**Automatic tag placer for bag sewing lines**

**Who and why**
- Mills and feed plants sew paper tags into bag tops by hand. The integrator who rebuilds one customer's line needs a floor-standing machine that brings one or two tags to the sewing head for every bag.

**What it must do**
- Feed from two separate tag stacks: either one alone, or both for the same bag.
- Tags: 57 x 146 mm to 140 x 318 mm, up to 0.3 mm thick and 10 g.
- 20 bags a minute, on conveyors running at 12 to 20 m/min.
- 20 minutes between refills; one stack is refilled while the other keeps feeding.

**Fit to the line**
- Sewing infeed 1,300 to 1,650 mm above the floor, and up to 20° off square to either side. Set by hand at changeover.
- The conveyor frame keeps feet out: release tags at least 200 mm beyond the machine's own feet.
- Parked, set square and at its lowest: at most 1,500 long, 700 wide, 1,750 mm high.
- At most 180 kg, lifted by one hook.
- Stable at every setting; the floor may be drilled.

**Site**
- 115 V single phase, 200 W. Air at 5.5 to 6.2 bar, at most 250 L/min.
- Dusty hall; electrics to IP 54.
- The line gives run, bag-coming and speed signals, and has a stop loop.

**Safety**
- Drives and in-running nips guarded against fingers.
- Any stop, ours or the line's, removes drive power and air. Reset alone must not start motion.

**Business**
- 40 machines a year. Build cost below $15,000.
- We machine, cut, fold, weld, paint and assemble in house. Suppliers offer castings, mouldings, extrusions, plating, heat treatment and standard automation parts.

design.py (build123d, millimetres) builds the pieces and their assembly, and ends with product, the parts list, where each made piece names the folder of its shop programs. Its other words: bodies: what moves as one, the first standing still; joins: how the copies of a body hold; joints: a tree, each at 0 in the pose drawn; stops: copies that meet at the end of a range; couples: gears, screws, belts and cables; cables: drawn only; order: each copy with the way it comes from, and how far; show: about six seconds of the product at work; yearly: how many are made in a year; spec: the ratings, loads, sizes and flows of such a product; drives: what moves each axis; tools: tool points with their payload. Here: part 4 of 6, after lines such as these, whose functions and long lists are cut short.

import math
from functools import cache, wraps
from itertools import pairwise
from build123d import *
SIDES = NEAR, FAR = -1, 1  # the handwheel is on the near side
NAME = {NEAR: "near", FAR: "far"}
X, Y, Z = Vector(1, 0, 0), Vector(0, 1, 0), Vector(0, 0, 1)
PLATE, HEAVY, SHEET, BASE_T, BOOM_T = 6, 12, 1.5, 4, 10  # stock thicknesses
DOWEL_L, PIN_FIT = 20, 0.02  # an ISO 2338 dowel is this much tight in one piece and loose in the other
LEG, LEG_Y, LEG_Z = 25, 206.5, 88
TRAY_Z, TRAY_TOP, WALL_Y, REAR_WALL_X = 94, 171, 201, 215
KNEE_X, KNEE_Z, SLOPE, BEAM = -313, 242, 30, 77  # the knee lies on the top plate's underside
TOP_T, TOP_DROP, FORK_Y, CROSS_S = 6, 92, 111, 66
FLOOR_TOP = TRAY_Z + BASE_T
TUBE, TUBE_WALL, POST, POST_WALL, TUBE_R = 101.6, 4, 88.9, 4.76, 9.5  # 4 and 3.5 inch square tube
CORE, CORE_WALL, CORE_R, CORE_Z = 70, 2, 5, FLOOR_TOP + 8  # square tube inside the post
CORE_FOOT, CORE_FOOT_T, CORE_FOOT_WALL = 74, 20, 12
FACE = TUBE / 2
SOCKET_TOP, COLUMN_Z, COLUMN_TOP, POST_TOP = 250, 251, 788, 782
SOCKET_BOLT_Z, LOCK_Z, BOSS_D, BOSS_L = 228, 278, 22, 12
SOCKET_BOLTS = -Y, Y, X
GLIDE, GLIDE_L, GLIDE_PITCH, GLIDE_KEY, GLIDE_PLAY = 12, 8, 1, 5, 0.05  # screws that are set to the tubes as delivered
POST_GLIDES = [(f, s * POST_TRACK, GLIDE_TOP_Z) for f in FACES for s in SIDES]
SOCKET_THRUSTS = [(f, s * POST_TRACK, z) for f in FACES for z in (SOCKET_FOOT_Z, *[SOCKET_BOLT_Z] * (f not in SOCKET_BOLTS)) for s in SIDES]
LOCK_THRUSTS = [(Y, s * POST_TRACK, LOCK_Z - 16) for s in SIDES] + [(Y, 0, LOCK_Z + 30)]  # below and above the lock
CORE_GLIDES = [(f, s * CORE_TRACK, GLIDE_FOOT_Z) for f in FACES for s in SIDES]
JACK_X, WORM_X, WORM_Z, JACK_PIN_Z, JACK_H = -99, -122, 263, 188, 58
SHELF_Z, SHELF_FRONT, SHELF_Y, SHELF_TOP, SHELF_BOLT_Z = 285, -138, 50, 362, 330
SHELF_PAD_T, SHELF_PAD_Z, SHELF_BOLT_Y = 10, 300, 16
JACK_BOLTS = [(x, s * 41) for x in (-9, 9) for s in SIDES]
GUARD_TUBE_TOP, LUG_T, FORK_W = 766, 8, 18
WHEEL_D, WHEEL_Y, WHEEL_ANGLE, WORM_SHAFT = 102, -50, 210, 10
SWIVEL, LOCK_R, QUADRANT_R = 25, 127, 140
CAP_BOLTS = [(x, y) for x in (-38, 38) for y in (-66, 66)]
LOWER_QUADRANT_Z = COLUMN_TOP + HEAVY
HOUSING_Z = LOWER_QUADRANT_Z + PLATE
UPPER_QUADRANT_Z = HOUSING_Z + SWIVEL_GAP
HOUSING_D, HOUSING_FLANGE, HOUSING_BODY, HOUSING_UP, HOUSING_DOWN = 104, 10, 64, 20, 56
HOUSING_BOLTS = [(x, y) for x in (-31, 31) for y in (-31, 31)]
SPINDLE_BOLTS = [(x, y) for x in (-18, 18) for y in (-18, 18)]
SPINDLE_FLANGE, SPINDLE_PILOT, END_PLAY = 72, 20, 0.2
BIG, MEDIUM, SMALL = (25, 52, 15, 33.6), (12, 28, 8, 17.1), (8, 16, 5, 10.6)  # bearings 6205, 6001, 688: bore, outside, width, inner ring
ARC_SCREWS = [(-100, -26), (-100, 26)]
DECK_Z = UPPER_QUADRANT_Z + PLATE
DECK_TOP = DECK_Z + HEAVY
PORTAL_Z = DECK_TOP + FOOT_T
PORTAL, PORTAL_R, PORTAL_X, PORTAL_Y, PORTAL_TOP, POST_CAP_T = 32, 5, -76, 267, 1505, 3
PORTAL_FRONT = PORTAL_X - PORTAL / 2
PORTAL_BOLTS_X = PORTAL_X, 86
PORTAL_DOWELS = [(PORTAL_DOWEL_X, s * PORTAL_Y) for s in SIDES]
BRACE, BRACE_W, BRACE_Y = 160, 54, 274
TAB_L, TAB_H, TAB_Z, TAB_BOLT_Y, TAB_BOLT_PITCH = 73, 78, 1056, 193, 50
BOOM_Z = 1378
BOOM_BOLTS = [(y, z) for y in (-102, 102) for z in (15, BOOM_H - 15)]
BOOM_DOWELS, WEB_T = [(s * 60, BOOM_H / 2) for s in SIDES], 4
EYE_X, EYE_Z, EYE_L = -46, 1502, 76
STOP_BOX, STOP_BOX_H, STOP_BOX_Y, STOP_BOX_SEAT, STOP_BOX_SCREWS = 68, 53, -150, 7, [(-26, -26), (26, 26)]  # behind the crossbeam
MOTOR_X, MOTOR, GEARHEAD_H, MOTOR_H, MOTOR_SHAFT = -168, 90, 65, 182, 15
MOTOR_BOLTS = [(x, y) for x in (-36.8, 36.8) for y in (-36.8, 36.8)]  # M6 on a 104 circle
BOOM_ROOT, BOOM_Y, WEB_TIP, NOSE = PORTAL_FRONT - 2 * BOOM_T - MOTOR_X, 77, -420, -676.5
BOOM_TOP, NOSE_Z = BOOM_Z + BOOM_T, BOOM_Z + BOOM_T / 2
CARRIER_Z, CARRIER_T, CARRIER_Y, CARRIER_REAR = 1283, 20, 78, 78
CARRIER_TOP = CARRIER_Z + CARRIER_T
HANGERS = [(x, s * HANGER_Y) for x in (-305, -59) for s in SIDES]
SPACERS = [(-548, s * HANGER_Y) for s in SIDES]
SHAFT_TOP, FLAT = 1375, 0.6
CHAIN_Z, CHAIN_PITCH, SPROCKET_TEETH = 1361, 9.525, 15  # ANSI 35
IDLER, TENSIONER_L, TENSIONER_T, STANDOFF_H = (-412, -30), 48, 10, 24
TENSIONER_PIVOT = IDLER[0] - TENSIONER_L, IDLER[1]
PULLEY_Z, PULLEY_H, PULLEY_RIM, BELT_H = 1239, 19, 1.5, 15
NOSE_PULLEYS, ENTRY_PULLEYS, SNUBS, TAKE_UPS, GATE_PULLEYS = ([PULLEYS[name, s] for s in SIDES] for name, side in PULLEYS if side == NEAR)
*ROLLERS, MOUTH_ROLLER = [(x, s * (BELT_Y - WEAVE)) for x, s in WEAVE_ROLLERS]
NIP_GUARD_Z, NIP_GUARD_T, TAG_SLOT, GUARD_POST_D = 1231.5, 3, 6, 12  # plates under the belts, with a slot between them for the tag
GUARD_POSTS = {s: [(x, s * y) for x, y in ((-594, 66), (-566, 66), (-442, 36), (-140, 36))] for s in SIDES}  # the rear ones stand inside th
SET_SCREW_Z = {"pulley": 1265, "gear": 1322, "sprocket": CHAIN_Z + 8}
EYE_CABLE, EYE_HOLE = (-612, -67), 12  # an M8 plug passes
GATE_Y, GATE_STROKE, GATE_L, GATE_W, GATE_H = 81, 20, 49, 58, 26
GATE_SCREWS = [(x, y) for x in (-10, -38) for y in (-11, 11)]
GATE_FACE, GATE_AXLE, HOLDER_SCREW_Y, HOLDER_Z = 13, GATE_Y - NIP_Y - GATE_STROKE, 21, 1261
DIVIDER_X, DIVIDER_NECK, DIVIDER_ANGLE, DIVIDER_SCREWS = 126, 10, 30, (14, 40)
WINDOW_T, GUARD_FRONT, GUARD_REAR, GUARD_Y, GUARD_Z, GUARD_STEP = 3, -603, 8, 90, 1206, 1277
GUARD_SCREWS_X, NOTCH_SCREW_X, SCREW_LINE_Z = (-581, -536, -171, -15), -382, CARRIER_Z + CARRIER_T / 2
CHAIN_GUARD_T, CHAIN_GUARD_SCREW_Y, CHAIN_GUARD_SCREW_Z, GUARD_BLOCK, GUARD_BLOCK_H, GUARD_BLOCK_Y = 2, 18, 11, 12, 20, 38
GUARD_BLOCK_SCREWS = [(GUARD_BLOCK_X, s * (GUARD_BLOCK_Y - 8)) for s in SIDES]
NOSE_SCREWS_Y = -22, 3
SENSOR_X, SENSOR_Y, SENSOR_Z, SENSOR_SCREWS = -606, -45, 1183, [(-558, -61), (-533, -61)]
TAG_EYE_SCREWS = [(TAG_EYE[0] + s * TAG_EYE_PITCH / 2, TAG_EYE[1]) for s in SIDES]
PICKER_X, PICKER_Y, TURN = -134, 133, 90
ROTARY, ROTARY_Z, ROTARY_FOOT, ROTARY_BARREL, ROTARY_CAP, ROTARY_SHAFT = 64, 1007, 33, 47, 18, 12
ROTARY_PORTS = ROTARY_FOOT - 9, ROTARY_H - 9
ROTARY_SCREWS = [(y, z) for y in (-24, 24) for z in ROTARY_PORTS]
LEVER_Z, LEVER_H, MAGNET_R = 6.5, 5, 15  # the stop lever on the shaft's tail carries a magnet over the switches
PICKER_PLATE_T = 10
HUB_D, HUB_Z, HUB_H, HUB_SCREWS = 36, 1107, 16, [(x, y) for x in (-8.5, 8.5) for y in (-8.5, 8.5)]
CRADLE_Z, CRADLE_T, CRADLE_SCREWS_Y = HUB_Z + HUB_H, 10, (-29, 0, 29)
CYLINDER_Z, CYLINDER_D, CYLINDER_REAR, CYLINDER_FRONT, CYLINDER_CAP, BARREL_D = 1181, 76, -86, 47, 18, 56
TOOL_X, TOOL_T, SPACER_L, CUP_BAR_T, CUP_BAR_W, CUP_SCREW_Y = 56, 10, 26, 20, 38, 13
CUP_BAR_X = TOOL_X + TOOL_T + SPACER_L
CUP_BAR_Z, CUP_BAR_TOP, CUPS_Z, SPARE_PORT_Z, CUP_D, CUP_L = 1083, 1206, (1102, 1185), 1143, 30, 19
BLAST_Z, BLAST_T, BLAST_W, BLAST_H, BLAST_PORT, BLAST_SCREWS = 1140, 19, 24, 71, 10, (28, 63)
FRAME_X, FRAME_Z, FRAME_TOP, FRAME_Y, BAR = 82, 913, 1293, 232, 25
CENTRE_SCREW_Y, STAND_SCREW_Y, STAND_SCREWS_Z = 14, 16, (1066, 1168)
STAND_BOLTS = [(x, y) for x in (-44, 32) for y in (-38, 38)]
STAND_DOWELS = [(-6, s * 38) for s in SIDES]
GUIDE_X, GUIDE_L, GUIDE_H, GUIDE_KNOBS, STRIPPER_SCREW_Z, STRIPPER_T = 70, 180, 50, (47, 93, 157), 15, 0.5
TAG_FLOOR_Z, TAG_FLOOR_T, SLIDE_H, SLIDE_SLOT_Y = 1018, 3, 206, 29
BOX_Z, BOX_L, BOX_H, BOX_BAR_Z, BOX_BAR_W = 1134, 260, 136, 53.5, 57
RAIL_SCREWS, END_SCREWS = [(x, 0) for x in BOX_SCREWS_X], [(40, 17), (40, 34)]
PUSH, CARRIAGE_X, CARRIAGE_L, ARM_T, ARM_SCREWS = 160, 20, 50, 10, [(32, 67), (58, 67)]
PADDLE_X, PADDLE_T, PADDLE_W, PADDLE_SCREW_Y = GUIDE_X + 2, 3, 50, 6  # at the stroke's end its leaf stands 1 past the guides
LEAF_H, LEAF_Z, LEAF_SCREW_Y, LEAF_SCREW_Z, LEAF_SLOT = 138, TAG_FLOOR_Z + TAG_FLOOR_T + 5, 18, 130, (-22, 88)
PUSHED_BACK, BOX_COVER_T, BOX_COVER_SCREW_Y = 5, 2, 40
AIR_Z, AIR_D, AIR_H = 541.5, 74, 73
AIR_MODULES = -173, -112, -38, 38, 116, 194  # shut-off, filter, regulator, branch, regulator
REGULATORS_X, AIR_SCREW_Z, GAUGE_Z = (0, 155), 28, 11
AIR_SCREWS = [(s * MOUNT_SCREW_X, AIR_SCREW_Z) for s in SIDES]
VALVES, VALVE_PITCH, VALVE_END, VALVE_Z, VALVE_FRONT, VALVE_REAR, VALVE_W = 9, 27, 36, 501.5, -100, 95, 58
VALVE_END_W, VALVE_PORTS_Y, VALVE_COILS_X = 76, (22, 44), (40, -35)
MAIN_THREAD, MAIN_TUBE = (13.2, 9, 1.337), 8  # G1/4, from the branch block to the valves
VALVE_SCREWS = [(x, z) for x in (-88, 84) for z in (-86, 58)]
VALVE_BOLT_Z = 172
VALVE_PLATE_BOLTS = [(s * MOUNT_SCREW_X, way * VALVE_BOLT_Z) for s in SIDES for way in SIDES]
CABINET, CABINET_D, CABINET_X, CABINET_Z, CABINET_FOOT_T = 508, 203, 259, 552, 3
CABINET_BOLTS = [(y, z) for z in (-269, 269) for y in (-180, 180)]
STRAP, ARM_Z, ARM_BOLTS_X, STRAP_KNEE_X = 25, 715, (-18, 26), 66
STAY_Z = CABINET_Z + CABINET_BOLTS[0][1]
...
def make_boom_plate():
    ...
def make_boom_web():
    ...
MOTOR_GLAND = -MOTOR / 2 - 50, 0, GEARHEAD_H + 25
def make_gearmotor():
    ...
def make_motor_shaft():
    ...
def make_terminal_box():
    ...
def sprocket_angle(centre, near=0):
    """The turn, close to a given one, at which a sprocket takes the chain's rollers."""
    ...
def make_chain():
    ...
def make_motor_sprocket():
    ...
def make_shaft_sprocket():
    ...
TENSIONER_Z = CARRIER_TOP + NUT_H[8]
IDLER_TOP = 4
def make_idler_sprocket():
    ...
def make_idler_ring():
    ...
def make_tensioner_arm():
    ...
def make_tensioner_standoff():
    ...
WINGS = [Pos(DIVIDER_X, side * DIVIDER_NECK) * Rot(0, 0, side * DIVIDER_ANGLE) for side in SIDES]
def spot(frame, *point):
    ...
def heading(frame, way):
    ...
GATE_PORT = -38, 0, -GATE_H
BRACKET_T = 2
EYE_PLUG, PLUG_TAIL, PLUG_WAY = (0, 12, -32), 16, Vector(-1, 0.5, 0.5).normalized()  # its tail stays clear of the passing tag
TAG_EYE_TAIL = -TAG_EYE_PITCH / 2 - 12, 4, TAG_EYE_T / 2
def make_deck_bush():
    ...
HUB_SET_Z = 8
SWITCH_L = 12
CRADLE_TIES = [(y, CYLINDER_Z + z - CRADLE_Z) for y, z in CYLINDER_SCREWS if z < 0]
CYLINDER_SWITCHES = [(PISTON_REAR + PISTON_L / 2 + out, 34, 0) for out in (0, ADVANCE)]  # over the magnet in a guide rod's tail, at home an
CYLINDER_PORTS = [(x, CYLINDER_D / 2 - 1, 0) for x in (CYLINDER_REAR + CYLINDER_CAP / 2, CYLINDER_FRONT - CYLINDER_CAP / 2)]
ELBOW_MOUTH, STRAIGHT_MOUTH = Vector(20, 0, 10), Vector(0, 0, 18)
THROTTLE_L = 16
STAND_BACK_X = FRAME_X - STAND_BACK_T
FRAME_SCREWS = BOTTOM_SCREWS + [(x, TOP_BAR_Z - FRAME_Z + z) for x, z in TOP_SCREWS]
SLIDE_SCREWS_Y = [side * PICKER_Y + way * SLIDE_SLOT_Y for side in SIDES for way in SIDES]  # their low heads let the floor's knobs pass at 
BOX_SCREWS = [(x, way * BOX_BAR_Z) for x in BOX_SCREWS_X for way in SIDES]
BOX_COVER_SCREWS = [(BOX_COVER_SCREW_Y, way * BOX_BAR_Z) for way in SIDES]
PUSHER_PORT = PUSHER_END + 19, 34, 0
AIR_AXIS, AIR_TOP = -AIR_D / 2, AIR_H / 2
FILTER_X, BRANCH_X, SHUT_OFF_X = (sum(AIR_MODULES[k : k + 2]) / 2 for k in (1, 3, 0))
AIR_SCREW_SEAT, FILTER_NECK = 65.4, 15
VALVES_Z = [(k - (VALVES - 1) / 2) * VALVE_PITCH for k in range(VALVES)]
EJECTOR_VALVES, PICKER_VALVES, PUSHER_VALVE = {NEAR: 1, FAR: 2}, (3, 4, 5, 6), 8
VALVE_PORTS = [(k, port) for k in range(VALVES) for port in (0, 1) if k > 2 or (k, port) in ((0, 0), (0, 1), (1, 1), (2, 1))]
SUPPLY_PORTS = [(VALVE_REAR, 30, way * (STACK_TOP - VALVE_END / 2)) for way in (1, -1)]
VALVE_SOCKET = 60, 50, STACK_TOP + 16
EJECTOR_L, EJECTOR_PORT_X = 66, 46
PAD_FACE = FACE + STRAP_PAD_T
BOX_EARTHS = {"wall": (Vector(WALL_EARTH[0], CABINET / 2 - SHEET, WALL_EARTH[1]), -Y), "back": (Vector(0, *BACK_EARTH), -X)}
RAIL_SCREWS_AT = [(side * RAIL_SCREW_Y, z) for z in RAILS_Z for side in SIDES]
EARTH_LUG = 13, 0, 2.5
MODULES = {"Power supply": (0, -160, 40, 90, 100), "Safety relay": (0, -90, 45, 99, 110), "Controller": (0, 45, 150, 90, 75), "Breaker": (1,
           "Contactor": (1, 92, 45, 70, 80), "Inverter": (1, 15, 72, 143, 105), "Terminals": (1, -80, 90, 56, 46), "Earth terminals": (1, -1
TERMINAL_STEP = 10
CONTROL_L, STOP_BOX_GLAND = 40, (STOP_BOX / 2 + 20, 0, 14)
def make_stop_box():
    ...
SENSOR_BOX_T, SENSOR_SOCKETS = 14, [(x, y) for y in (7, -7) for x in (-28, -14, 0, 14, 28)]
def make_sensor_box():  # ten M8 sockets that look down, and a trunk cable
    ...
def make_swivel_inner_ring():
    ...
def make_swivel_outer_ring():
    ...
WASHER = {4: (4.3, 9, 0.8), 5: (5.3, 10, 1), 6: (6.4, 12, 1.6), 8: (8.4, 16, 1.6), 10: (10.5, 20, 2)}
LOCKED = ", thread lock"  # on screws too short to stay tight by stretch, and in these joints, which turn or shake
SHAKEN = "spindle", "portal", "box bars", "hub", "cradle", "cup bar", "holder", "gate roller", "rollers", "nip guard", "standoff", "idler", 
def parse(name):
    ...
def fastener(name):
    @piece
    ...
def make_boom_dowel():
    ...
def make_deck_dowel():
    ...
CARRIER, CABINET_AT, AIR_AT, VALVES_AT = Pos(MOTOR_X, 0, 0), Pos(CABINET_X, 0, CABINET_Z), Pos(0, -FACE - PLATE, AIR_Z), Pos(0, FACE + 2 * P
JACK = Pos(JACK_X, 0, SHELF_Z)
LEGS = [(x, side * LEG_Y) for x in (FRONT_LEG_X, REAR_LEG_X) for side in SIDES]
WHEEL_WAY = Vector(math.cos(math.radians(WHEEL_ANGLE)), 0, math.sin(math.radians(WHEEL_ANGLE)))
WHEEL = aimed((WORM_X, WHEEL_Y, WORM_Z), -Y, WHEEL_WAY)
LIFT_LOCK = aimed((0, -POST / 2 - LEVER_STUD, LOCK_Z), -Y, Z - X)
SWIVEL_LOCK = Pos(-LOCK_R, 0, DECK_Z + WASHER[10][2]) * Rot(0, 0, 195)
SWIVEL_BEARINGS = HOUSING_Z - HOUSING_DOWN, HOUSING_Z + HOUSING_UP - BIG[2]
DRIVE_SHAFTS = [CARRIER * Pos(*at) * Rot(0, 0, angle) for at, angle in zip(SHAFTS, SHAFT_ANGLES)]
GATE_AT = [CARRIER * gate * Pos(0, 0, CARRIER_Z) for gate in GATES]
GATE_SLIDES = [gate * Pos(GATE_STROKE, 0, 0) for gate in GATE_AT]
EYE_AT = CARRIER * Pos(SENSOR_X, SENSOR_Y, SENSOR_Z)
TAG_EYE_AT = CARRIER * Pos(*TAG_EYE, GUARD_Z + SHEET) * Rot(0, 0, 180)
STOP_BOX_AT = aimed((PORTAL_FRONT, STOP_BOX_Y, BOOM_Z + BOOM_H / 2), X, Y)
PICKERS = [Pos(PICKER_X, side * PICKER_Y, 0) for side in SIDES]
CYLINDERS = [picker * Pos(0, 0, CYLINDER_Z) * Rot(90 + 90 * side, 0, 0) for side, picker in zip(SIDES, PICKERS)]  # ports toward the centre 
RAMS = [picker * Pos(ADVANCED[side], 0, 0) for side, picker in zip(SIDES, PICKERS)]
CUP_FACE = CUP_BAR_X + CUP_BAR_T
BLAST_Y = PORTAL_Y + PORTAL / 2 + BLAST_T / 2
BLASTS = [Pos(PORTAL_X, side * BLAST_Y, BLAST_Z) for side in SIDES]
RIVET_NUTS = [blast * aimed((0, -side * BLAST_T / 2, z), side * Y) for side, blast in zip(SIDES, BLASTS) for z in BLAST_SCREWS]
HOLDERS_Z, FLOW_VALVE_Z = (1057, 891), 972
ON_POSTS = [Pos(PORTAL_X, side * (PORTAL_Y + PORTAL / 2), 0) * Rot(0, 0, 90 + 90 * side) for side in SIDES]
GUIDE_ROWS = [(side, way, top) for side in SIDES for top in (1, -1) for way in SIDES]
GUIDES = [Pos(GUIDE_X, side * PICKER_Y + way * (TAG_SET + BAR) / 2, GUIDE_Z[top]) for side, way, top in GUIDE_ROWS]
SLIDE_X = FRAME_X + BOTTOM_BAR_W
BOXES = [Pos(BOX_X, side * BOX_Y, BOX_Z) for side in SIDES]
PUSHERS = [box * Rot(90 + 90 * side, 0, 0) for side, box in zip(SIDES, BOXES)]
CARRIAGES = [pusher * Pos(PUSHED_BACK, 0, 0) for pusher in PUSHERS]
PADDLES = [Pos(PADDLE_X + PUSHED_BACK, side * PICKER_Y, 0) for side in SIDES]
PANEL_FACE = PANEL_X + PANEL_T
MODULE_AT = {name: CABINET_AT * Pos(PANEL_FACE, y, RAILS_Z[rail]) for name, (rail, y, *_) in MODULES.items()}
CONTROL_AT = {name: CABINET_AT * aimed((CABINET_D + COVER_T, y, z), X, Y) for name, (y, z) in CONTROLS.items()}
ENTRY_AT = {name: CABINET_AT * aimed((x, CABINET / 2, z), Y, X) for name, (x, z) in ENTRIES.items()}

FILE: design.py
EJECTORS = [VALVES_AT * aimed((VALVE_FRONT, VALVE_PORTS_Y[1], VALVES_Z[EJECTOR_VALVES[side]]), -X, Y + Z * lean) for side, lean in zip(SIDES, (0.15, 1))]
SWITCHES = {("turn", side, k): picker * aimed((*polar(MAGNET_R, -side * TURN * k), ROTARY_Z), -Z) for side, picker in zip(SIDES, PICKERS) for k in (0, 1)}  # at home, and turned
SWITCHES |= {("advance", side, k): cylinder * aimed(at, Y) for side, cylinder in zip(SIDES, CYLINDERS) for k, at in enumerate(CYLINDER_SWITCHES)}
EARTHS = {name: aimed((FACE, 0, z), X, Y) for name, z in zip(("column", "column to deck"), COLUMN_EARTHS_Z)} | {"deck": aimed((*DECK_EARTH, DECK_Z), -Z, X)}
EARTHS |= {name: CABINET_AT * aimed(at + way * EARTH_BOSS, way, Z) for name, (at, way) in BOX_EARTHS.items()}
EARTHS["cover"] = CABINET_AT * aimed((CABINET_D - EARTH_BOSS, *COVER_EARTH), -X, Z)
STRAP_PADS = [Pos(0, side * FACE, z) * Rot(90 - 90 * side, 0, 0) for side, z in ((NEAR, ARM_Z), (FAR, ARM_Z), (FAR, STAY_Z))]
MOUNT_PADS = [aimed((0, -FACE, AIR_Z + AIR_SCREW_Z), -Y, X), *(aimed((0, FACE, VALVE_Z + way * VALVE_BOLT_Z), Y, X * -way) for way in SIDES)]

ELBOWS, SMALL_ELBOWS, THROTTLES, LOAD_VALVES = {}, {}, {}, {}
for side, picker, cylinder, gate, blast, pusher in zip(SIDES, PICKERS, CYLINDERS, GATE_AT, BLASTS, PUSHERS):
    for k, z in enumerate(ROTARY_PORTS):
        ELBOWS["turn", side, k] = picker * aimed((-ROTARY / 2, 0, ROTARY_Z + z), -X, -Z - Y * (0.3 * side * k))
    for k, at in enumerate(CYLINDER_PORTS):
        ELBOWS["advance", side, k] = cylinder * aimed(at, Y, Z * side - X * (1.3 * k))
    SMALL_ELBOWS["gate", side] = gate * aimed(GATE_PORT, -Z, Y * side)
    SMALL_ELBOWS["blast", side] = blast * aimed((-BLAST_W / 2, 0, BLAST_PORT), -X, -Z)
    THROTTLES["pusher", side] = pusher * aimed(PUSHER_PORT, Y, Z * -side)
    LOAD_VALVES["pusher", side] = pusher * aimed(Vector(PUSHER_PORT) + Y * THROTTLE_L, Y, Z * side - X)
MAIN_ELBOW, MAIN_FITTING = AIR_AT * aimed((BRANCH_X, AIR_AXIS, AIR_TOP), Z, Y + X / 2), VALVES_AT * aimed(SUPPLY_PORTS[0], X)
ELBOWS["supply", 1] = AIR_AT * aimed((AIR_MODULES[-1], AIR_AXIS, 0), X, -Z)
STRAIGHTS = {("valve", k, port): VALVES_AT * aimed((VALVE_FRONT, VALVE_PORTS_Y[port], VALVES_Z[k]), -X) for k, port in VALVE_PORTS if k not in EJECTOR_VALVES.values()}
STRAIGHTS["supply", 1] = VALVES_AT * aimed(SUPPLY_PORTS[1], X)
STRAIGHTS |= {("ejector", side, k): ejector * aimed((11, 0, EJECTOR_PORT_X - 18 * k), X) for side, ejector in zip(SIDES, EJECTORS) for k in (0, 1)}
VACUUM_PORTS = [ram * aimed((CUP_BAR_X + CUP_BAR_T / 2, 0, CUP_BAR_Z), -Z) for ram in RAMS]

FASTENERS = []  # joint, name, place


def fasten(joint, name, points, way, frame=Pos(), washer=False):
    """Screws or nuts that bear at points and come from a direction."""
    (_, d, length), way = parse(name), heading(frame, way)
    name += LOCKED * (length > 0 and (length <= 2.4 * d or (joint if isinstance(joint, str) else joint[0]) in SHAKEN))
    for at in (spot(frame, *Vector(*at)) for at in points):
        if washer:
            FASTENERS.append((joint, f"Washer M{d}", aimed(at, way)))
        FASTENERS.append((joint, name, aimed(at + way * (WASHER[d][2] if washer else 0), way)))


def fitted(name):
    part = fastener(name)
    return [place * part for _, kind, place in FASTENERS if kind == name]


def set_screw(joint, frame, shaft, way, z, length=6):
    fasten(joint, f"Set screw M5x{length}", [way * (shaft / 2 - FLAT + length) + Z * z], way, frame)


for k, at in enumerate(LEGS):
    fasten(("foot", k), "Nut M12", [(*at, LEG_Z)], -Z)
for face in SOCKET_BOLTS:  # 12 N m, then locked by their nuts
    fasten("socket", "Nut M10", [on_tube(face, 0, SOCKET_BOLT_Z, FACE + BOSS_L)], face)
    fasten("socket", "Hex bolt M10x30", [on_tube(face, 0, SOCKET_BOLT_Z, POST / 2 + 30)], face)
fasten("shelf", "Cap screw M8x16", [(-FACE - SHELF_PAD_T - PLATE, side * SHELF_BOLT_Y, SHELF_BOLT_Z) for side in SIDES], -X, washer=True)
fasten("jack", "Button screw M6x12", level(JACK_BOLTS, PLATE), Z, JACK)
fasten("jack pin", "Cap screw M6x30", [(JACK_X, -FORK_W / 2, JACK_PIN_Z)], -Y)
fasten("jack pin", "Lock nut M6", [(JACK_X, FORK_W / 2, JACK_PIN_Z)], Y)
set_screw("handwheel", WHEEL, WORM_SHAFT, -X, 5.5)
fasten("lower quadrant", "Hex bolt M10x30", level(CAP_BOLTS, COLUMN_TOP), -Z)
fasten("lower quadrant", "Nut M10", level(CAP_BOLTS, HOUSING_Z), Z)
fasten("arc pad", "Button screw M6x20", level(ARC_SCREWS, LOWER_QUADRANT_Z), -Z)
fasten("housing", "Cap screw M8x25", level(HOUSING_BOLTS, HOUSING_Z + HOUSING_FLANGE), Z)
fasten("spindle", "Cap screw M8x20", [(0, 0, HOUSING_Z + SPINDLE_END - PLATE)], -Z)
fasten("upper quadrant", "Hex bolt M10x16", level(CAP_BOLTS, UPPER_QUADRANT_Z), -Z)
fasten("deck", "Flat screw M8x30", level(SPINDLE_BOLTS, DECK_TOP), Z)
fasten("swivel lock", "Washer M10", [(-LOCK_R, 0, DECK_Z)], Z)
fasten("sensor box", "Cap screw M4x20", [(SENSOR_BOX[0] + side * SENSOR_BOX_SCREW, SENSOR_BOX[1], DECK_Z - SENSOR_BOX_T) for side in SIDES], -Z)
fasten("stand", "Hex bolt M8x20", level(STAND_BOLTS, PORTAL_Z), Z)
fasten("portal", "Cap screw M8x20", [(x, side * PORTAL_Y, DECK_Z) for x in PORTAL_BOLTS_X for side in SIDES], -Z)
fasten("boom", "Button screw M8x20", [(BOOM_ROOT, y, BOOM_Z + z) for y, z in BOOM_BOLTS], -X, CARRIER)
fasten("motor", "Cap screw M6x85", level(MOTOR_BOLTS, BOOM_TOP + GEARHEAD_H), Z, CARRIER)
fasten("motor", "Lock nut M6", level(MOTOR_BOLTS, BOOM_Z), -Z, CARRIER, True)
MOTOR_AT = CARRIER * Rot(0, 0, 90)
set_screw("motor sprocket", MOTOR_AT, MOTOR_SHAFT, X, SET_SCREW_Z["sprocket"])
set_screw("shaft sprocket", DRIVE_SHAFTS[1], MEDIUM[0], X, SET_SCREW_Z["sprocket"])
fasten("hangers", "Cap screw M8x35", level(HANGERS, CARRIER_Z), -Z, CARRIER)
fasten("carrier", "Hex bolt M8x25", level(HANGERS, BOOM_TOP), Z, CARRIER)
fasten("carrier", "Hex bolt M8x110", level(SPACERS, BOOM_TOP), Z, CARRIER)
fasten("tensioner stud", "Stud M8x55", [(*TENSIONER_PIVOT, CARRIER_Z + 55)], Z, CARRIER)
fasten("tensioner stud", "Nut M8", [(*TENSIONER_PIVOT, CARRIER_TOP)], Z, CARRIER)
fasten("tensioner", "Nut M8", [(*TENSIONER_PIVOT, TENSIONER_Z + TENSIONER_T)], Z, CARRIER)
fasten("standoff", "Button screw M8x20", [(*IDLER, TENSIONER_Z)], -Z, CARRIER)
fasten("idler", "Button screw M8x30", [(*IDLER, CHAIN_Z + IDLER_TOP)], Z, CARRIER)
fasten("rollers", "Button screw M5x55", level(NOSE_PULLEYS + ENTRY_PULLEYS + SNUBS + ROLLERS, PULLEY_Z - END_PLAY), -Z, CARRIER, True)  # low heads, above the nip guards
fasten("take-ups", "Cap screw M5x75", level(TAKE_UPS, PULLEY_Z - END_PLAY), -Z, CARRIER, True)
fasten("take-ups", "Lock nut M5", level(TAKE_UPS, CARRIER_TOP), Z, CARRIER, True)
fasten("nose", "Button screw M5x12", [(NOSE - SHEET, y, NOSE_Z) for y in NOSE_SCREWS_Y], -X, CARRIER, True)
fasten("bracket", "Button screw M4x8", level(SENSOR_SCREWS, GUARD_Z - BRACKET_T), -Z, CARRIER)
fasten("bracket", "Nut M4", level(SENSOR_SCREWS, GUARD_Z + SHEET), Z, CARRIER)
fasten("tag eye", "Button screw M4x8", level(TAG_EYE_SCREWS, GUARD_Z), -Z, CARRIER)
fasten("guard block", "Cap screw M4x30", level(GUARD_BLOCK_SCREWS, CARRIER_TOP + GUARD_BLOCK_H), Z, CARRIER, True)
fasten("chain guard", "Button screw M4x16", [(BOOM_ROOT, side * CHAIN_GUARD_SCREW_Y, CARRIER_TOP + CHAIN_GUARD_SCREW_Z) for side in SIDES], X, CARRIER, True)
fasten("stop box", "Cap screw M4x12", level(STOP_BOX_SCREWS, STOP_BOX_SEAT), Z, STOP_BOX_AT)
fasten(("window", NEAR), "Button screw M6x16", [(NOTCH_SCREW_X, -CARRIER_Y - WINDOW_T, SCREW_LINE_Z)], -Y, CARRIER, True)
fasten("centre", "Cap screw M6x35", [(FRAME_X + BAR / 2, side * CENTRE_SCREW_Y, FRAME_TOP) for side in SIDES], Z)
fasten("centre", "Cap screw M6x40", [(FRAME_X + BAR / 2, side * CENTRE_SCREW_Y, FRAME_Z) for side in SIDES], -Z)
fasten("magazines", "Cap screw M6x20", [(STAND_BACK_X, side * STAND_SCREW_Y, z) for side in SIDES for z in STAND_SCREWS_Z], -X, washer=True)
for k, guide in enumerate(GUIDES):
    fasten(("stripper", k), "Button screw M4x8", [(-STRIPPER_T, 0, side * STRIPPER_SCREW_Z) for side in SIDES], -X, guide)
for k, side in enumerate(SIDES):
    for name in ("gear", "pulley"):
        set_screw((name, side), DRIVE_SHAFTS[k], MEDIUM[0], X, SET_SCREW_Z[name])
    fasten(("gate", side), "Cap screw M5x30", level(GATE_SCREWS, CARRIER_T), Z, GATE_AT[k])
    fasten(("holder", side), "Cap screw M4x16", [(GATE_FACE + 10, way * HOLDER_SCREW_Y, -GATE_H / 2) for way in SIDES], X, GATE_SLIDES[k])
    fasten(("gate roller", side), "Button screw M5x35", [(x, y, PULLEY_Z - END_PLAY) for x, y in (MOUTH_ROLLER, *GATE_PULLEYS) if y * side > 0], -Z, CARRIER, True)
    fasten(("nip guard", side), "Button screw M5x60", level(GUARD_POSTS[side], NIP_GUARD_Z), -Z, CARRIER)
    fasten(("wing", side), "Button screw M4x8", [(x, side * SHEET, SCREW_LINE_Z) for x in DIVIDER_SCREWS], side * Y, CARRIER * WINGS[k])
    fasten(("guard", side), "Button screw M6x16", [(x, side * (CARRIER_Y + WINDOW_T + SHEET), SCREW_LINE_Z) for x in (*GUARD_SCREWS_X, *[NOTCH_SCREW_X] * k)], side * Y, CARRIER, True)
    fasten(("rotary", side), "Cap screw M5x20", facing_x(ROTARY_SCREWS, ROTARY / 2 + PICKER_PLATE_T), X, PICKERS[k] * Pos(0, 0, ROTARY_Z))
    fasten(("picker", side), "Hex bolt M8x20", [(PORTAL_FRONT - PICKER_PLATE_T, side * TAB_BOLT_Y, TAB_Z + way * TAB_BOLT_PITCH / 2) for way in SIDES], -X, washer=True)
    set_screw(("hub set", side), PICKERS[k], ROTARY_SHAFT, -Y, HUB_Z + HUB_SET_Z, 12)
    fasten(("hub", side), "Cap screw M5x20", level(HUB_SCREWS, CRADLE_Z + CRADLE_T), Z, PICKERS[k])
    for x, way, head in ((CYLINDER_REAR - PLATE, -X, "Cap"), (CYLINDER_FRONT + PLATE, X, "Button")):
        fasten(("cradle", side), f"{head} screw M4x16", [(x, y, CRADLE_Z + CRADLE_T / 2) for y in CRADLE_SCREWS_Y], way, PICKERS[k])
        fasten(("cradle", side), f"{head} screw M5x16", facing_x(CRADLE_TIES, x), way, PICKERS[k] * Pos(0, 0, CRADLE_Z))
    fasten(("cup bar", side), "Cap screw M5x55", [(CUP_FACE, way * CUP_SCREW_Y, CYLINDER_Z) for way in SIDES], X, RAMS[k])
    fasten(("cup bar", side), "Set screw M5x6", [(CUP_FACE + 1, 0, SPARE_PORT_Z)], X, RAMS[k])
    fasten(("blast", side), "Button screw M5x30", [(0, side * BLAST_T / 2, z) for z in BLAST_SCREWS], side * Y, BLASTS[k])
    fasten(("upright", side), "Cap screw M5x35", facing_y(FRAME_SCREWS, side * (FRAME_Y + BAR)), side * Y, Pos(FRAME_X, 0, FRAME_Z))
    fasten(("slide", side), "Cap screw M6x20", [(SLIDE_X + PLATE, y, FRAME_Z + BAR / 2) for y in SLIDE_SCREWS_Y if y * side > 0], X, washer=True)
    fasten(("box", side), "Button screw M8x40", [(FRAME_X, side * (FRAME_Y + BAR / 2), BOX_Z + way * BOX_BAR_Z) for way in SIDES], -X)
    for joint, name, points in (("box bars", "Cap screw M8x20", BOX_SCREWS), ("pusher", "Cap screw M5x12", END_SCREWS), ("pusher", "Cap screw M3x12", RAIL_SCREWS)):
        fasten((joint, side), name, facing_y(points, side * PLATE), side * Y, BOXES[k])
    fasten(("arm", side), "Cap screw M5x20", level(ARM_SCREWS, ARM_T / 2), Z, CARRIAGES[k])
    fasten(("paddle", side), "Flat screw M3x12", [(0, way * PADDLE_SCREW_Y, BOX_Z) for way in SIDES], -X, PADDLES[k])
    fasten(("leaf", side), "Button screw M4x6", [(PADDLE_T, way * LEAF_SCREW_Y, LEAF_Z + LEAF_SCREW_Z) for way in SIDES], X, PADDLES[k])
    fasten(("box cover", side), "Cap screw M5x12", facing_x(BOX_COVER_SCREWS, BOX_L + BOX_COVER_T), X, PUSHERS[k])
    fasten("arms", "Hex bolt M8x16", [(x, side * (PAD_FACE + PLATE), ARM_Z) for x in ARM_BOLTS_X], side * Y, washer=True)
fasten("stay", "Hex bolt M8x16", [(x, PAD_FACE + PLATE, STAY_Z) for x in ARM_BOLTS_X], Y, washer=True)
fasten("air set", "Cap screw M5x70", facing_y(AIR_SCREWS, -AIR_SCREW_SEAT), -Y, AIR_AT)
fasten("valves", "Hex bolt M6x16", facing_y(VALVE_SCREWS, -PLATE), -Y, VALVES_AT)
fasten("valve plate", "Hex bolt M5x12", facing_y(VALVE_PLATE_BOLTS, 0), Y, VALVES_AT, True)
for joint, way in (("bar studs", -1), ("yoke studs", 1)):
    fasten(joint, "Hex bolt M8x20", [(-CABINET_FOOT_T - PLATE, y, z) for y, z in CABINET_BOLTS if z * way > 0], -X, CABINET_AT)
fasten("cabinet", "Nut M8", facing_x(CABINET_BOLTS, 0), X, CABINET_AT, True)
fasten("rails", "Button screw M4x6", facing_x(RAIL_SCREWS_AT, PANEL_FACE + 1), X, CABINET_AT)
fasten("panel", "Button screw M6x12", facing_x(PANEL_SCREWS, PANEL_FACE), X, CABINET_AT)

TOP_KNOBS = [Pos(GUIDE_X + x, guide.position.Y, FRAME_TOP) for guide, row in zip(GUIDES, GUIDE_ROWS) if row[2] > 0 for x in GUIDE_KNOBS[:2]]
FLOOR_KNOBS = [aimed((GUIDE_X + x, guide.position.Y, TAG_FLOOR_Z), -Z) for guide, row in zip(GUIDES, GUIDE_ROWS) if row[2] < 0 for x in GUIDE_KNOBS[1:]]
GLIDES = [aimed(on_tube(face, across, z, FACE - TUBE_WALL - GLIDE_PLAY - GLIDE_L), face) for face, across, z in POST_GLIDES]
GLIDES += [aimed(on_tube(face, across, z, POST / 2 - POST_WALL - GLIDE_PLAY - GLIDE_L), face) for face, across, z in CORE_GLIDES]
THRUSTS = [aimed(on_tube(face, across, z, FACE - TUBE_WALL - GLIDE_L), face) for face, across, z in SOCKET_THRUSTS]
THRUSTS += [aimed(on_tube(face, across, z, POST / 2 + GLIDE_PLAY), face) for face, across, z in LOCK_THRUSTS]
LEG_WALL_ANGLE = math.degrees(math.atan2(LEG_WALL_END[1] - LEG_WALL_START[1], LEG_WALL_END[0] - LEG_WALL_START[0]))


def behind(place, wall):
    """The place of a nut on the far side of a wall."""
    return place * Pos(0, 0, -wall) * Rot(180, 0, 0)


PANEL_NUTS = [behind(place, COVER_T) for place in CONTROL_AT.values()] + [behind(ENTRY_AT[name], SHEET) for name in WALL_PARTS]


# Tubes and cables
TUBE_RED, CABLE_YELLOW, CABLE_BLACK, CABLE_GREY = (6, "#e2452a plastic"), (8, "#f0d414 rubber"), (5, "black rubber"), (3, "#c9c9c4 rubber")  # the cables have three cores or more
LIVE, NEUTRAL, EARTH, CONTROL, MULTICORE = (2.5, "black plastic"), (2.5, "white plastic"), (2.5, "green plastic"), (2, "blue plastic"), (3.5, "grey plastic")


def lead(kind, start, *runs):
    """From one end (body, point, way out) through runs (body, points) to the other end. A point's further three numbers are its direction."""
    *runs, end = runs
    stops = [start, *((body, Vector(*p[:3]), Vector(*p[3:]) if p[3:] else None) for body, *points in runs for p in points), (end[0], end[1], -end[2])]
    ways = [(b[1] - a[1]).normalized() for a, b in pairwise(stops)]
    tidy = lambda v, digits: [round(c, digits) for c in v]
    through = [[body, tidy(at, 1), tidy((ways[k - 1] + ways[k] if way is None else way).normalized(), 3)] for k, (body, at, way) in enumerate(stops)]
    return {"d": kind[0], "finish": kind[1], "through": through}


def end(body, place, at, way):
    return body, spot(place, *at), heading(place, way)


def elbow(body, *key):
    return end(body, (ELBOWS | SMALL_ELBOWS | LOAD_VALVES)[key], ELBOW_MOUTH, X)


def straight(*key):
    return end("column", STRAIGHTS[key], STRAIGHT_MOUTH, Z)


def shifted(points, x=0, y=0, z=0):
    return [(a + x, b + y, c + z, *way) for a, b, c, *way in points]


def gland(name):
    """The way into the cabinet."""
    x, y, z = ENTRY_AT[name].position
    return [(x - 36, y + 64, z, 1, 0, 0), (x, y + 27, z, 0, -1, 0), (x, y - 12, z, 0, -1, 0)]


def terminal(name, k, row):
    _, _, w, h, d = MODULES[name]
    return end("column", MODULE_AT[name], (d - 14, (k - (w // 7 - 1) / 2) * 7, row * (h - TERMINAL_STEP) / 2), X)


def control_back(name, across=0):
    return end("cover", CONTROL_AT[name], (across, 0, -CONTROL_L), -Z)


def wall_back(name, across=0, up=0):
    return end("column", ENTRY_AT[name], (across, up, -CONTROL_L), -Z)


def service_loop(start, k):
    """From a part on the cover to the hinges, and in a hanging loop to the box, so that the cover opens with everything connected."""
    x, y, top, low = CABINET_X + 150 + k % 2 * 5, 208 - 4 * k, CABINET_Z + 110, CABINET_Z - 130
    return ("cover", (x - 3, start[1].Y + 20, start[1].Z - 12 - k), (x, y, min(top, start[1].Z - 50), 0, 0, -1)), ("column", (x, y - 35, low, 0, -1, 0), (x, y - 70, low + 60, 0, 0, 1))


def earth(name):
    return end("cover" if name == "cover" else "column", EARTHS[name], (0, 0, 9), Z)

def tubes():
    """Each tube hangs with slack for the head's whole swivel, which carries the near picker furthest from the valves."""
    out = {}
    for k, half in enumerate((-TUBE_PAIR / 2, TUBE_PAIR / 2)):
        slant = half / math.sqrt(2)
        rear = [] if k == 0 else [("far picker", (-170, 84, 1122))]
        out["advance", FAR, k] = lead(TUBE_RED, elbow("far picker", "advance", FAR, k), *rear,
                                      ("column", *shifted([(-262, 108, 916), (-286, 120, 770), (-268 + 10 * k, 118, 650), (-200 + 8 * k, 104 + 6 * k, 545)], slant, slant)), straight("valve", 4, k))
        rear = [] if k == 0 else [("near picker", (-165, -80, 1110))]
        out["advance", NEAR, k] = lead(TUBE_RED, elbow("near picker", "advance", NEAR, k), *rear,
                                       ("column", *shifted([(-208, -136, 890), (-238, -150, 808), (-244, -108, 724), (-240, -32 + 14 * k, 607), (-210, 59 + 14 * k, 494 + 22 * k)], half)), straight("valve", 3, k))
        below = ("head", (-186, 122, 1020)) if k else ("head", (-181, 131, 980))
        out["turn", FAR, k] = lead(TUBE_RED, elbow("head", "turn", FAR, k), below, ("column", *shifted([(-238, 112, 822), (-247, 108, 730), (-222 + 10 * k, 103 + 3 * k, 635)], slant, slant)), straight("valve", 6, k))
        below = ("head", (-184, -122, 1015)) if k else ("head", (-183, -138, 980))
        out["turn", NEAR, k] = lead(TUBE_RED, elbow("head", "turn", NEAR, k), below,
                                    ("column", *shifted([(-190, -134, 889), (-204, -142, 810), (-212, -111, 730), (-212, -47 + 14 * k, 652), (-191, 41 + 14 * k, 577)], half)), straight("valve", 5, k))
    cups = [end(NAME[side] + " cups", place, STRAIGHT_MOUTH, Z) for side, place in zip(SIDES, VACUUM_PORTS)]
    out["cups", NEAR] = lead(TUBE_RED, cups[0], ("head", (-60, -146, 983), (-158, -161, 884)),
                             ("column", (-202, -165, 827), (-232, -135, 775), (-233, -45, 696), (-203, 60, 590), (-160, 158, 490), (-148, 166, 445)), straight("ejector", NEAR, 0))
    out["cups", FAR] = lead(TUBE_RED, cups[1], ("head", (-40, 160, 990), (-72, 150, 915), (-112, 124, 870)), ("column", (-134, 121, 734), (-158, 126, 634), (-150, 196, 545)), straight("ejector", FAR, 0))
    for k, (side, z) in enumerate(zip(SIDES, (430, 480)), 8):
        switch, (x, y, high, *_) = control_back(side), gland(side)[-1]
        way = [(px, py, pz, *(-c for c in along)) for px, py, pz, *along in gland(side)][::-1]
        out["switch", side] = lead(TUBE_RED, switch, *service_loop(switch, k), ("column", (x, y - 60, high - 30), *way, (150, 250, z + 60), (-90, 181, z)), straight("ejector", side, 1))
    post = lambda side, *heights: [(PORTAL_X, side * BLAST_Y, z, 0, 0, -1) for z in heights]
    out["blast", NEAR] = lead(TUBE_RED, elbow("head", "blast", NEAR), ("head", (-88, -BLAST_Y, 1096), *post(NEAR, HOLDERS_Z[0], HOLDERS_Z[1] - 40)),
                              ("column", (-118, -285, 704), (-175, -262, 632), (-219, -214, 545), (-231, -85, 496), (-184, 44, 432)), straight("valve", 0, 0))
    out["blast", FAR] = lead(TUBE_RED, elbow("head", "blast", FAR), ("head", *post(FAR, HOLDERS_Z[0], HOLDERS_Z[1] - 20), (-77, 284, 832), (-80, 240, 818), (-92, 145, 818)),
                             ("column", (-175, 130, 737), (-226, 124, 600), (-190, 131, 470), (-165, 126, 408)), straight("valve", 0, 1))
    down = [(-56, 243, 1290), (-62, 243, 1100), (-78, 243, 960), (-112, 238, 865)]
    loop_up = [(-42, 138, 1252), (7, 148, 1279), (37, 146, 1320), (50, 115, 1366)]
    out["gate", NEAR] = lead(TUBE_RED, elbow("head", "gate", NEAR), ("head", *((x, -y, z) for x, y, z in loop_up), (30, -20, 1400), (-30, 170, 1385), *shifted(down, 0, -7)),
                             ("column", (-150, 243, 770), (-163, 188, 672), (-158, 101, 625)), straight("valve", 7, 0))
    out["gate", FAR] = lead(TUBE_RED, elbow("head", "gate", FAR), ("head", (-68, 130, 1275), (-66, 155, 1345), (-60, 215, 1355), *down),
                            ("column", (-150, 250, 776), (-163, 198, 678), (-155, 118, 630)), straight("valve", 7, 1))
    for k, side in enumerate(SIDES):
        along = [(x, side * y, z) for x, y, z in ((300, 230, 1098), (175, 232, 1099), (130, 224, 1080), (114, 238, 1020), (114, 238, 880), (104, 210, 828))]
        across = [(85, 0, 824), (50, 108, 800)] if side == NEAR else []
        out["pusher", side] = lead(TUBE_RED, elbow("head", "pusher", side), ("head", *along, *across),
                                   ("column", (-30, 118 + 12 * k, 700), (-130, 96 + 18 * k, 706), (-166, 86 + 22 * k, 650)), straight("valve", 8, k))
    out["main"] = lead((MAIN_TUBE, TUBE_RED[1]), end("column", MAIN_ELBOW, ELBOW_MOUTH, X), ("column", (130, -14, 600), (168, 52, 628)), end("column", MAIN_FITTING, STRAIGHT_MOUTH, Z))
    out["jets"] = lead(TUBE_RED, elbow("column", "supply", 1), ("column", (180, -78, 478), (146, -30, 445), (156, 54, 375)), straight("supply", 1))
    return out


def sensor_socket(k):
    return "head", Vector(*SENSOR_BOX, DECK_Z - SENSOR_BOX_T - 10) + Vector(SENSOR_SOCKETS[k]), -Z


def down_post(x, y, *heights):
    return [(x, y, z, 0, 0, -1) for z in (1270, *heights, 930)]


def field_cables():
    out, motor = {}, end("head", CARRIER * Pos(0, 0, BOOM_TOP), Vector(MOTOR_GLAND) - X * 24, -X)
    out["motor"] = lead(CABLE_YELLOW, motor, ("head", (-345, 12, 1468), (-366, 62, 1458), (-326, 116, 1438), (-200, 200, 1398), (-112, 268, 1345), *down_post(-97.5, 278, 1060),
                                              (-111, 274, 850), (-98, 225, 826), (-60, 125, 822)),
                        ("column", (90, 170, 745), (230, 290, 680), *gland("motor"), (400, 150, 680), (402, 40, 470), (402, 16, 425)), terminal("Inverter", 5, -1))
    hole = [(EYE_CABLE[0] + MOTOR_X, EYE_CABLE[1], z, 0, 0, 1) for z in (CARRIER_Z - 12, BOOM_TOP)]
    coil = [(*polar(COIL_R, 180 - 90 * k, (COIL_X, 0)), COIL_TOP - COIL_DROP * k) for k in range(14)]  # spare length for the sewing line
    out["bag eye"] = lead(CABLE_BLACK, end("head", EYE_AT * Pos(EYE_PLUG), PLUG_WAY * PLUG_TAIL - Z * 8, PLUG_WAY),
                          ("head", (-799, -19, 1179), (-795, -40, 1210), (-786, -64, 1236), *hole, (-779, -61, 1403, 0.1, 1, 1), (-775, -44, 1409, 0.3, 1, 0), *coil, (-640, 70, 1393), (-580, 90, 1391),
                           (-480, 88, 1386, 1, 0, 0), (-170, 88, 1386, 1, 0, 0), (-112, 135, 1372), (-99, 230, 1355), *down_post(-95, 270), (-109, 264, 850), (-100, 228, 820), (-76, 196, 795)), sensor_socket(0))
    out["tag eye"] = lead(CABLE_GREY, end("head", TAG_EYE_AT, TAG_EYE_TAIL, -X),
                          ("head", (-560, 72, 1211, 1, 0.1, 0), (-260, 76, 1211, 1, 0, 0), (-185, 74, 1245), (-157, 82, 1268), (-156, 93, 1300), (-140, 110, 1350), (-100, 225, 1345),
                           *down_post(-94, 265), (-107, 259, 850), (-97, 230, 815), (-58, 200, 792)), sensor_socket(1))
    for n, ((axis, side, k), place) in enumerate(SWITCHES.items()):
        (x, y), lane = polar(4.1, 45 * n, DECK_HOLE), 3.2 * (k + 2 * (axis == "turn")) - 5
        body, at, way = start = end("head" if axis == "turn" else NAME[side] + " picker", place, (0, 0, SWITCH_L), Z)
        drop = [(at.X + 5, at.Y - side * 3, 960)] if axis == "turn" else [(at.X + (6 - 20 * k), side * 70, 1162), (-142 + 5 * k, side * 72, 1100)]
        across = shifted([(-104, -62, 900), (-80, -10, DECK_TOP + 4, 0, 1, 0), (-76, 50, DECK_TOP + 4, 0, 1, 0), (-38, 98, DECK_TOP + 38)], lane) * (side == NEAR)  # on the deck, under the longest tag
        bight = [(-152 + 5 * k, 76, 945), (-118 + 2 * k, 86, 894 + 5 * k), (-44, 102, 892 + 5 * k)] * (side == FAR and axis == "advance")  # slack for the picker's turn
        socket = sensor_socket(n + 2)
        out[axis, side, k] = lead(CABLE_GREY, start, (body, *drop), ("head", *across, *bight, (x, y, DECK_TOP + 12, 0, 0, -1), (x, y, DECK_Z - 20, 0, 0, -1), (socket[1].X, socket[1].Y - 22, 797)), socket)
    out["stop"] = lead(CABLE_BLACK, end("head", STOP_BOX_AT, STOP_BOX_GLAND, X),
                       ("head", (-86, -40, 1400), (-87, 190, 1384, 0, 1, -0.1), (-96, 246, 1335), *down_post(-95, 260), (-108, 252, 850), (-96, 212, 830), (-60, 114, 824)),
                       ("column", (90, 160, 752), (230, 290, 720), *gland("stop"), (402, 120, 760), (402, -60, 725)), terminal("Safety relay", 3, 1))
    trunk = "head", Vector(SENSOR_BOX[0] + SENSOR_BOX_SCREW + 7, SENSOR_BOX[1], DECK_Z - SENSOR_BOX_T / 2), X
    out["sensors"] = lead((8, CABLE_BLACK[1]), trunk, ("column", (120, 235, 715), (250, 310, 630), *gland("sensors"), (395, 150, 706), (372, 112, 704)), terminal("Controller", 19, 1))
    out["deck earth"] = lead(EARTH, end("head", EARTHS["deck"], EARTH_LUG, X), ("column", (125, 62, 790), (108, 52, 745), (66, 36, 694)), end("column", EARTHS["column to deck"], EARTH_LUG, X))
    out["column earth"] = lead(EARTH, earth("back"), ("column", (160, 45, 650)), earth("column"))
    out["valves"] = lead((8, CABLE_BLACK[1]), end("column", VALVES_AT, VALVE_SOCKET, Z), ("column", (88, 141, 712), (190, 240, 640), (280, 305, 560), *gland("valves"), (398, 160, 575), (375, 108, 616)),
                         terminal("Controller", 18, -1))
    return out


def panel_wires():
    """Each wire arches over the units on the rails, and has a terminal of its own at each end."""
    top, low = lambda name, k: terminal(name, k, 1), lambda name, k: terminal(name, k, -1)
    mains = [(LIVE, wall_back("mains", 5), wall_back("switch", 5, 5)), (NEUTRAL, wall_back("mains"), wall_back("switch", -5, 5)),
             (LIVE, wall_back("switch", 5, -5), low("Breaker", 0)), (NEUTRAL, wall_back("switch", -5, -5), low("Breaker", 4)),
             (LIVE, top("Breaker", 0), low("Power supply", 0)), (NEUTRAL, top("Breaker", 3), low("Power supply", 2)),
             (LIVE, top("Breaker", 1), top("Contactor", 0)), (NEUTRAL, top("Breaker", 4), top("Contactor", 1)),
             (LIVE, low("Contactor", 0), top("Inverter", 9)), (NEUTRAL, low("Contactor", 1), top("Inverter", 8))]
    earths = [(EARTH, wall_back("mains", -5), low("Earth terminals", 0)), (EARTH, earth("wall"), low("Earth terminals", 2)), (EARTH, earth("cover"), low("Earth terminals", 4)),
              (EARTH, top("Earth terminals", 1), low("Power supply", 4)), (EARTH, top("Earth terminals", 5), top("Inverter", 0))]
    supply = [(CONTROL, top("Power supply", 0), top("Terminals", 0)), (CONTROL, top("Terminals", 2), top("Safety relay", 0)), (CONTROL, top("Terminals", 4), top("Controller", 0)),
              (CONTROL, top("Power supply", 4), top("Terminals", 6)), (CONTROL, top("Terminals", 8), top("Safety relay", 5)), (CONTROL, top("Terminals", 10), top("Controller", 1)),
              (CONTROL, low("Terminals", 11), low("Contactor", 5))]
    safety = [(MULTICORE, control_back("stop"), top("Safety relay", 2)), (MULTICORE, wall_back("line", 5), top("Safety relay", 4)), (MULTICORE, control_back("reset"), low("Safety relay", 0)),
              (MULTICORE, low("Safety relay", 1), top("Contactor", 3)), (CONTROL, low("Safety relay", 3), top("Contactor", 5)),
              (CONTROL, low("Safety relay", 4), low("Controller", 0)), (CONTROL, low("Safety relay", 5), top("Controller", 3))]
    signals = [(MULTICORE, control_back("start"), top("Controller", 5)), (MULTICORE, control_back("keypad"), top("Controller", 8)), (MULTICORE, control_back("lamp"), low("Controller", 6)),
               (MULTICORE, control_back(NEAR, -6), top("Controller", 11)), (MULTICORE, control_back(FAR, -6), top("Controller", 13)),
               (MULTICORE, wall_back("line", -5), low("Controller", 12)), (MULTICORE, low("Controller", 3), top("Inverter", 4)),
               (MULTICORE, control_back("start", -6), top("Safety relay", 1))]  # the ordinary stop button's two break contacts
    out, loops = [], iter((*range(len(CONTROLS) + 1), len(CONTROLS) + 3))  # the two lanes left out are the vacuum switches' tubes
    for k, (kind, a, b) in enumerate(mains + earths + supply + safety + signals):
        way = Vector(0, b[1].Y - a[1].Y, b[1].Z - a[1].Z)
        over = [(*Vector(WIRE_X + k % 3 * 2.5, p.Y, p.Z) + way.normalized() * min(20, way.length / 2.2) * sign, *way) for p, sign in ((a[1], 1), (b[1], -1))]
        if a[0] == "cover":
            cover, (_, *hanging) = service_loop(a, next(loops))
            out.append(lead(kind, a, cover, ("column", *hanging, (WIRE_X, b[1].Y + 16, b[1].Z - 8)), b))
        elif abs(a[2].X) > 0.5:
            out.append(lead(kind, a, ("column", *over), b))
        elif abs(b[2].X) > 0.5:
            out.append(lead(kind, a, ("column", (WIRE_X, a[1].Y - 30, a[1].Z), (WIRE_X + 2, b[1].Y + 16, b[1].Z - 8)), b))
        else:
            out.append(lead(kind, a, ("column", tuple((a[1] + b[1]) / 2 + a[2] * 25)), b))
    return out


def round_cables(n, *cables):
    """The body and place of a sleeve or tie at a point of a cable, or of two."""
    bodies, points, ways = zip(*(cable["through"][n] for cable in cables))
    first, last, way = Vector(*points[0]), Vector(*points[-1]), Vector(*ways[0]) + Vector(*ways[-1])
    return bodies[0], aimed((first + last) / 2, way, way.cross(last - first).cross(way) if first != last else None)


TUBES, FIELD_CABLES = tubes(), field_cables()
TIED_PAIRS = {("advance", FAR): (-5, -4), ("turn", FAR): (-4, -3), ("advance", NEAR): (-6, -4), ("turn", NEAR): (-6,)}
MARKED = [("gate", NEAR), ("blast", NEAR), *(("advance", side, 1) for side in SIDES), *(("turn", side, k) for side in SIDES for k in (0, 1))]
TIES = {"Marker sleeve": [round_cables(1, TUBES[key]) for key in MARKED],
        "Tube tie": [round_cables(n, TUBES[(*key, 0)], TUBES[(*key, 1)]) for key, points in TIED_PAIRS.items() for n in points],
        "Cable tie": [("head", Pos(PORTAL_X, PORTAL_Y, z)) for z in CABLE_TIES_Z],
        "Coil tie": [("head", aimed((COIL_X - COIL_R, 0, COIL_TOP - 6 * COIL_DROP), Y, Z))]}


if __name__ == "__main__":
    assembly = Compound(children=[
        Pos(0, 0, TRAY_Z) * make_base_floor(),  # Base floor-1
        *[Pos(0, s * (WALL_Y + BASE_T / 2), TRAY_Z) * make_side_plate() for s in SIDES],  # Side plate
        Pos(KNEE_X, 0, KNEE_Z) * make_base_top(),  # Base top-1
        *[Pos(LEG_WALL_START[0], s * LEG_WALL_START[1], KNEE_Z) * Rot(0, 0, s * LEG_WALL_ANGLE) * Pos(0, s * BASE_T / 2, 0) * make_leg_wall() for s in SIDES],  # Leg wall
        *[Pos(KNEE_X, s * (LEG_WALL_END[1] + BASE_T / 2), KNEE_Z) * make_knee_cheek() for s in SIDES],  # Knee cheek
        Pos(KNEE_X, 0, KNEE_Z) * Rot(0, SLOPE, 0) * Pos(CROSS_S, 0, 0) * make_cross_wall(),  # Cross wall-1
        Pos(REAR_WALL_X, 0, TRAY_Z) * make_rear_wall(),  # Rear wall-1
        *[Pos(*at, LEG_Z) * make_front_leg() for at in LEGS[:2]],  # Front leg
        *[Pos(*at, LEG_Z) * make_rear_leg() for at in LEGS[2:]],  # Rear leg
        Pos(0, 0, FLOOR_TOP) * make_socket(),  # Socket-1
        *[Pos(0, s * FACE, FLOOR_TOP) * Rot(0, 0, 90 * s) * make_side_gusset() for s in SIDES],  # Side gusset
        Pos(FACE, 0, FLOOR_TOP) * make_rear_gusset(),  # Rear gusset-1
        Pos(JACK_X, 0, LUG_Z) * make_jack_lug(),  # Jack lug-1
        *[aimed(on_tube(face, 0, SOCKET_BOLT_Z, FACE), face) * make_screw_boss() for face in SOCKET_BOLTS],  # Screw boss
        aimed((0, -FACE, LOCK_Z), -Y) * make_screw_boss(),  # Screw boss-4
        *[Pos(*at) * make_foot_pad() for at in LEGS],  # Foot pad
        *[Pos(*at) * make_foot_stud() for at in LEGS],  # Foot stud
        Pos(0, 0, FLOOR_TOP) * make_inner_post(),  # Inner post-1
        *[place * make_glide_screw() for place in GLIDES],  # Glide screw
        *[place * make_thrust_screw() for place in THRUSTS],  # Thrust screw
        Pos(0, 0, COLUMN_Z) * make_outer_column(),  # Outer column-1
        Pos(0, 0, CORE_Z + CORE_FOOT_T) * make_guide_tube(),  # Guide tube-1
        Pos(0, 0, CORE_Z) * make_guide_foot(),  # Guide foot-1
        *[place * make_strap_pad() for place in STRAP_PADS],  # Strap pad
        *[place * make_mount_pad() for place in MOUNT_PADS],  # Mount pad
        Pos(0, 0, COLUMN_TOP) * make_column_cap(),  # Column cap-1
        Pos(-FACE - SHELF_PAD_T, 0, SHELF_PAD_Z) * make_shelf_pad(),  # Shelf pad-1
        JACK * make_jack_shelf(),  # Jack shelf-1
        JACK * make_jack_housing(),  # Jack housing-1
        JACK * make_jack_tube(),  # Jack tube-1
        JACK * make_jack_wheel(),  # Jack wheel-1
        aimed((WORM_X, 0, WORM_Z), -Y, WHEEL_WAY) * make_jack_worm(),  # Jack worm-1
        Pos(JACK_X, 0, JACK_PIN_Z) * make_jack_screw(),  # Jack screw-1
        WHEEL * make_handwheel(),  # Handwheel-1
        LIFT_LOCK * make_clamp_lever(),  # Clamp lever-1
        SWIVEL_LOCK * make_clamp_lever(),  # Clamp lever-2
        Pos(0, 0, LOWER_QUADRANT_Z) * make_lower_quadrant(),  # Lower quadrant-1
        Pos(-LOCK_R, 0, HOUSING_Z) * make_lock_sleeve(),  # Lock sleeve-1
        Pos(ARC_MIDDLE, 0, HOUSING_Z) * make_arc_pad(),  # Arc pad-1
        Pos(0, 0, HOUSING_Z) * make_swivel_housing(),  # Swivel housing-1
        *[Pos(0, 0, z) * make_swivel_outer_ring() for z in SWIVEL_BEARINGS],  # Swivel outer ring
        *[Pos(0, 0, z) * make_swivel_inner_ring() for z in SWIVEL_BEARINGS],  # Swivel inner ring
        Pos(0, 0, HOUSING_Z) * make_swivel_spindle(),  # Swivel spindle-1
        Pos(0, 0, HOUSING_Z + SPINDLE_END - PLATE) * make_spindle_washer(),  # Spindle washer-1
        Pos(0, 0, UPPER_QUADRANT_Z) * make_upper_quadrant(),  # Upper quadrant-1
        Pos(0, 0, DECK_Z) * make_deck(),  # Deck-1
        Pos(*DECK_HOLE, DECK_TOP) * make_deck_bush(),  # Deck bush-1
        *[Pos(*at, DECK_TOP - DOWEL_L / 2) * make_deck_dowel() for at in PORTAL_DOWELS + STAND_DOWELS],  # Deck dowel
        Pos(*SENSOR_BOX, DECK_Z) * make_sensor_box(),  # Sensor box-1
        *[Pos(0, s * PORTAL_Y, DECK_TOP) * make_portal_foot() for s in SIDES],  # Portal foot
        *[place * Pos(0, PORTAL / 2, PORTAL_Z) * make_portal_post() for place in ON_POSTS],  # Portal post
        *[place * make_rivet_nut() for place in RIVET_NUTS],  # Rivet nut
        *[Pos(PORTAL_X, s * PORTAL_Y, PORTAL_TOP - POST_CAP_T) * make_post_cap() for s in SIDES],  # Post cap
        *[Pos(PORTAL_X + PORTAL / 2, s * BRACE_Y, PORTAL_Z) * make_portal_brace() for s in SIDES],  # Portal brace
        *[Pos(PORTAL_FRONT + HEAVY / 2, s * TAB_BOLT_Y, TAB_Z) * Rot(0, 0, 90 - 90 * s) * make_picker_tab() for s in SIDES],  # Picker tab
        Pos(PORTAL_FRONT - BOOM_T, 0, BOOM_Z) * make_crossbeam(),  # Crossbeam-1
        *[aimed((PORTAL_FRONT, y, BOOM_Z + z), -X) * make_boom_dowel() for y, z in BOOM_DOWELS],  # Boom dowel
        STOP_BOX_AT * make_stop_box(),  # Stop box-1
        Pos(PORTAL_FRONT, 0, EYE_Z) * make_eye_plate(),  # Eye plate-1
        *[Pos(PORTAL_FRONT, s * 24, EYE_Z - HEAVY) * make_eye_gusset() for s in SIDES],  # Eye gusset
        Pos(EYE_X, 0, EYE_Z) * make_eye_bolt(),  # Eye bolt-1
        CARRIER * Pos(BOOM_ROOT, 0, BOOM_Z) * make_boom_flange(),  # Boom flange-1
        CARRIER * Pos(0, 0, BOOM_Z) * make_boom_plate(),  # Boom plate-1
        *[CARRIER * Pos(0, s * (BOOM_Y + WEB_T / 2), BOOM_Z) * make_boom_web() for s in SIDES],  # Boom web
        CARRIER * Pos(0, 0, BOOM_TOP) * make_gearmotor(),  # Gearmotor-1
        CARRIER * Pos(0, 0, BOOM_TOP) * make_terminal_box(),  # Terminal box-1
        MOTOR_AT * Pos(0, 0, BOOM_TOP) * make_motor_shaft(),  # Motor shaft-1
        MOTOR_AT * Pos(0, 0, CHAIN_Z) * make_motor_sprocket(),  # Motor sprocket-1
        DRIVE_SHAFTS[1] * Pos(0, 0, CHAIN_Z) * make_shaft_sprocket(),  # Shaft sprocket-1
        CARRIER * Pos(0, 0, CHAIN_Z) * make_chain(),  # Chain-1
        CARRIER * Pos(*IDLER, CHAIN_Z) * Rot(0, 0, sprocket_angle(IDLER)) * make_idler_sprocket(),  # Idler sprocket-1
        CARRIER * Pos(*IDLER, CHAIN_Z) * make_idler_ring(),  # Idler ring-1
        CARRIER * Pos(*TENSIONER_PIVOT, TENSIONER_Z) * make_tensioner_arm(),  # Tensioner arm-1
        CARRIER * Pos(*IDLER, TENSIONER_Z + TENSIONER_T) * make_tensioner_standoff(),  # Tensioner standoff-1
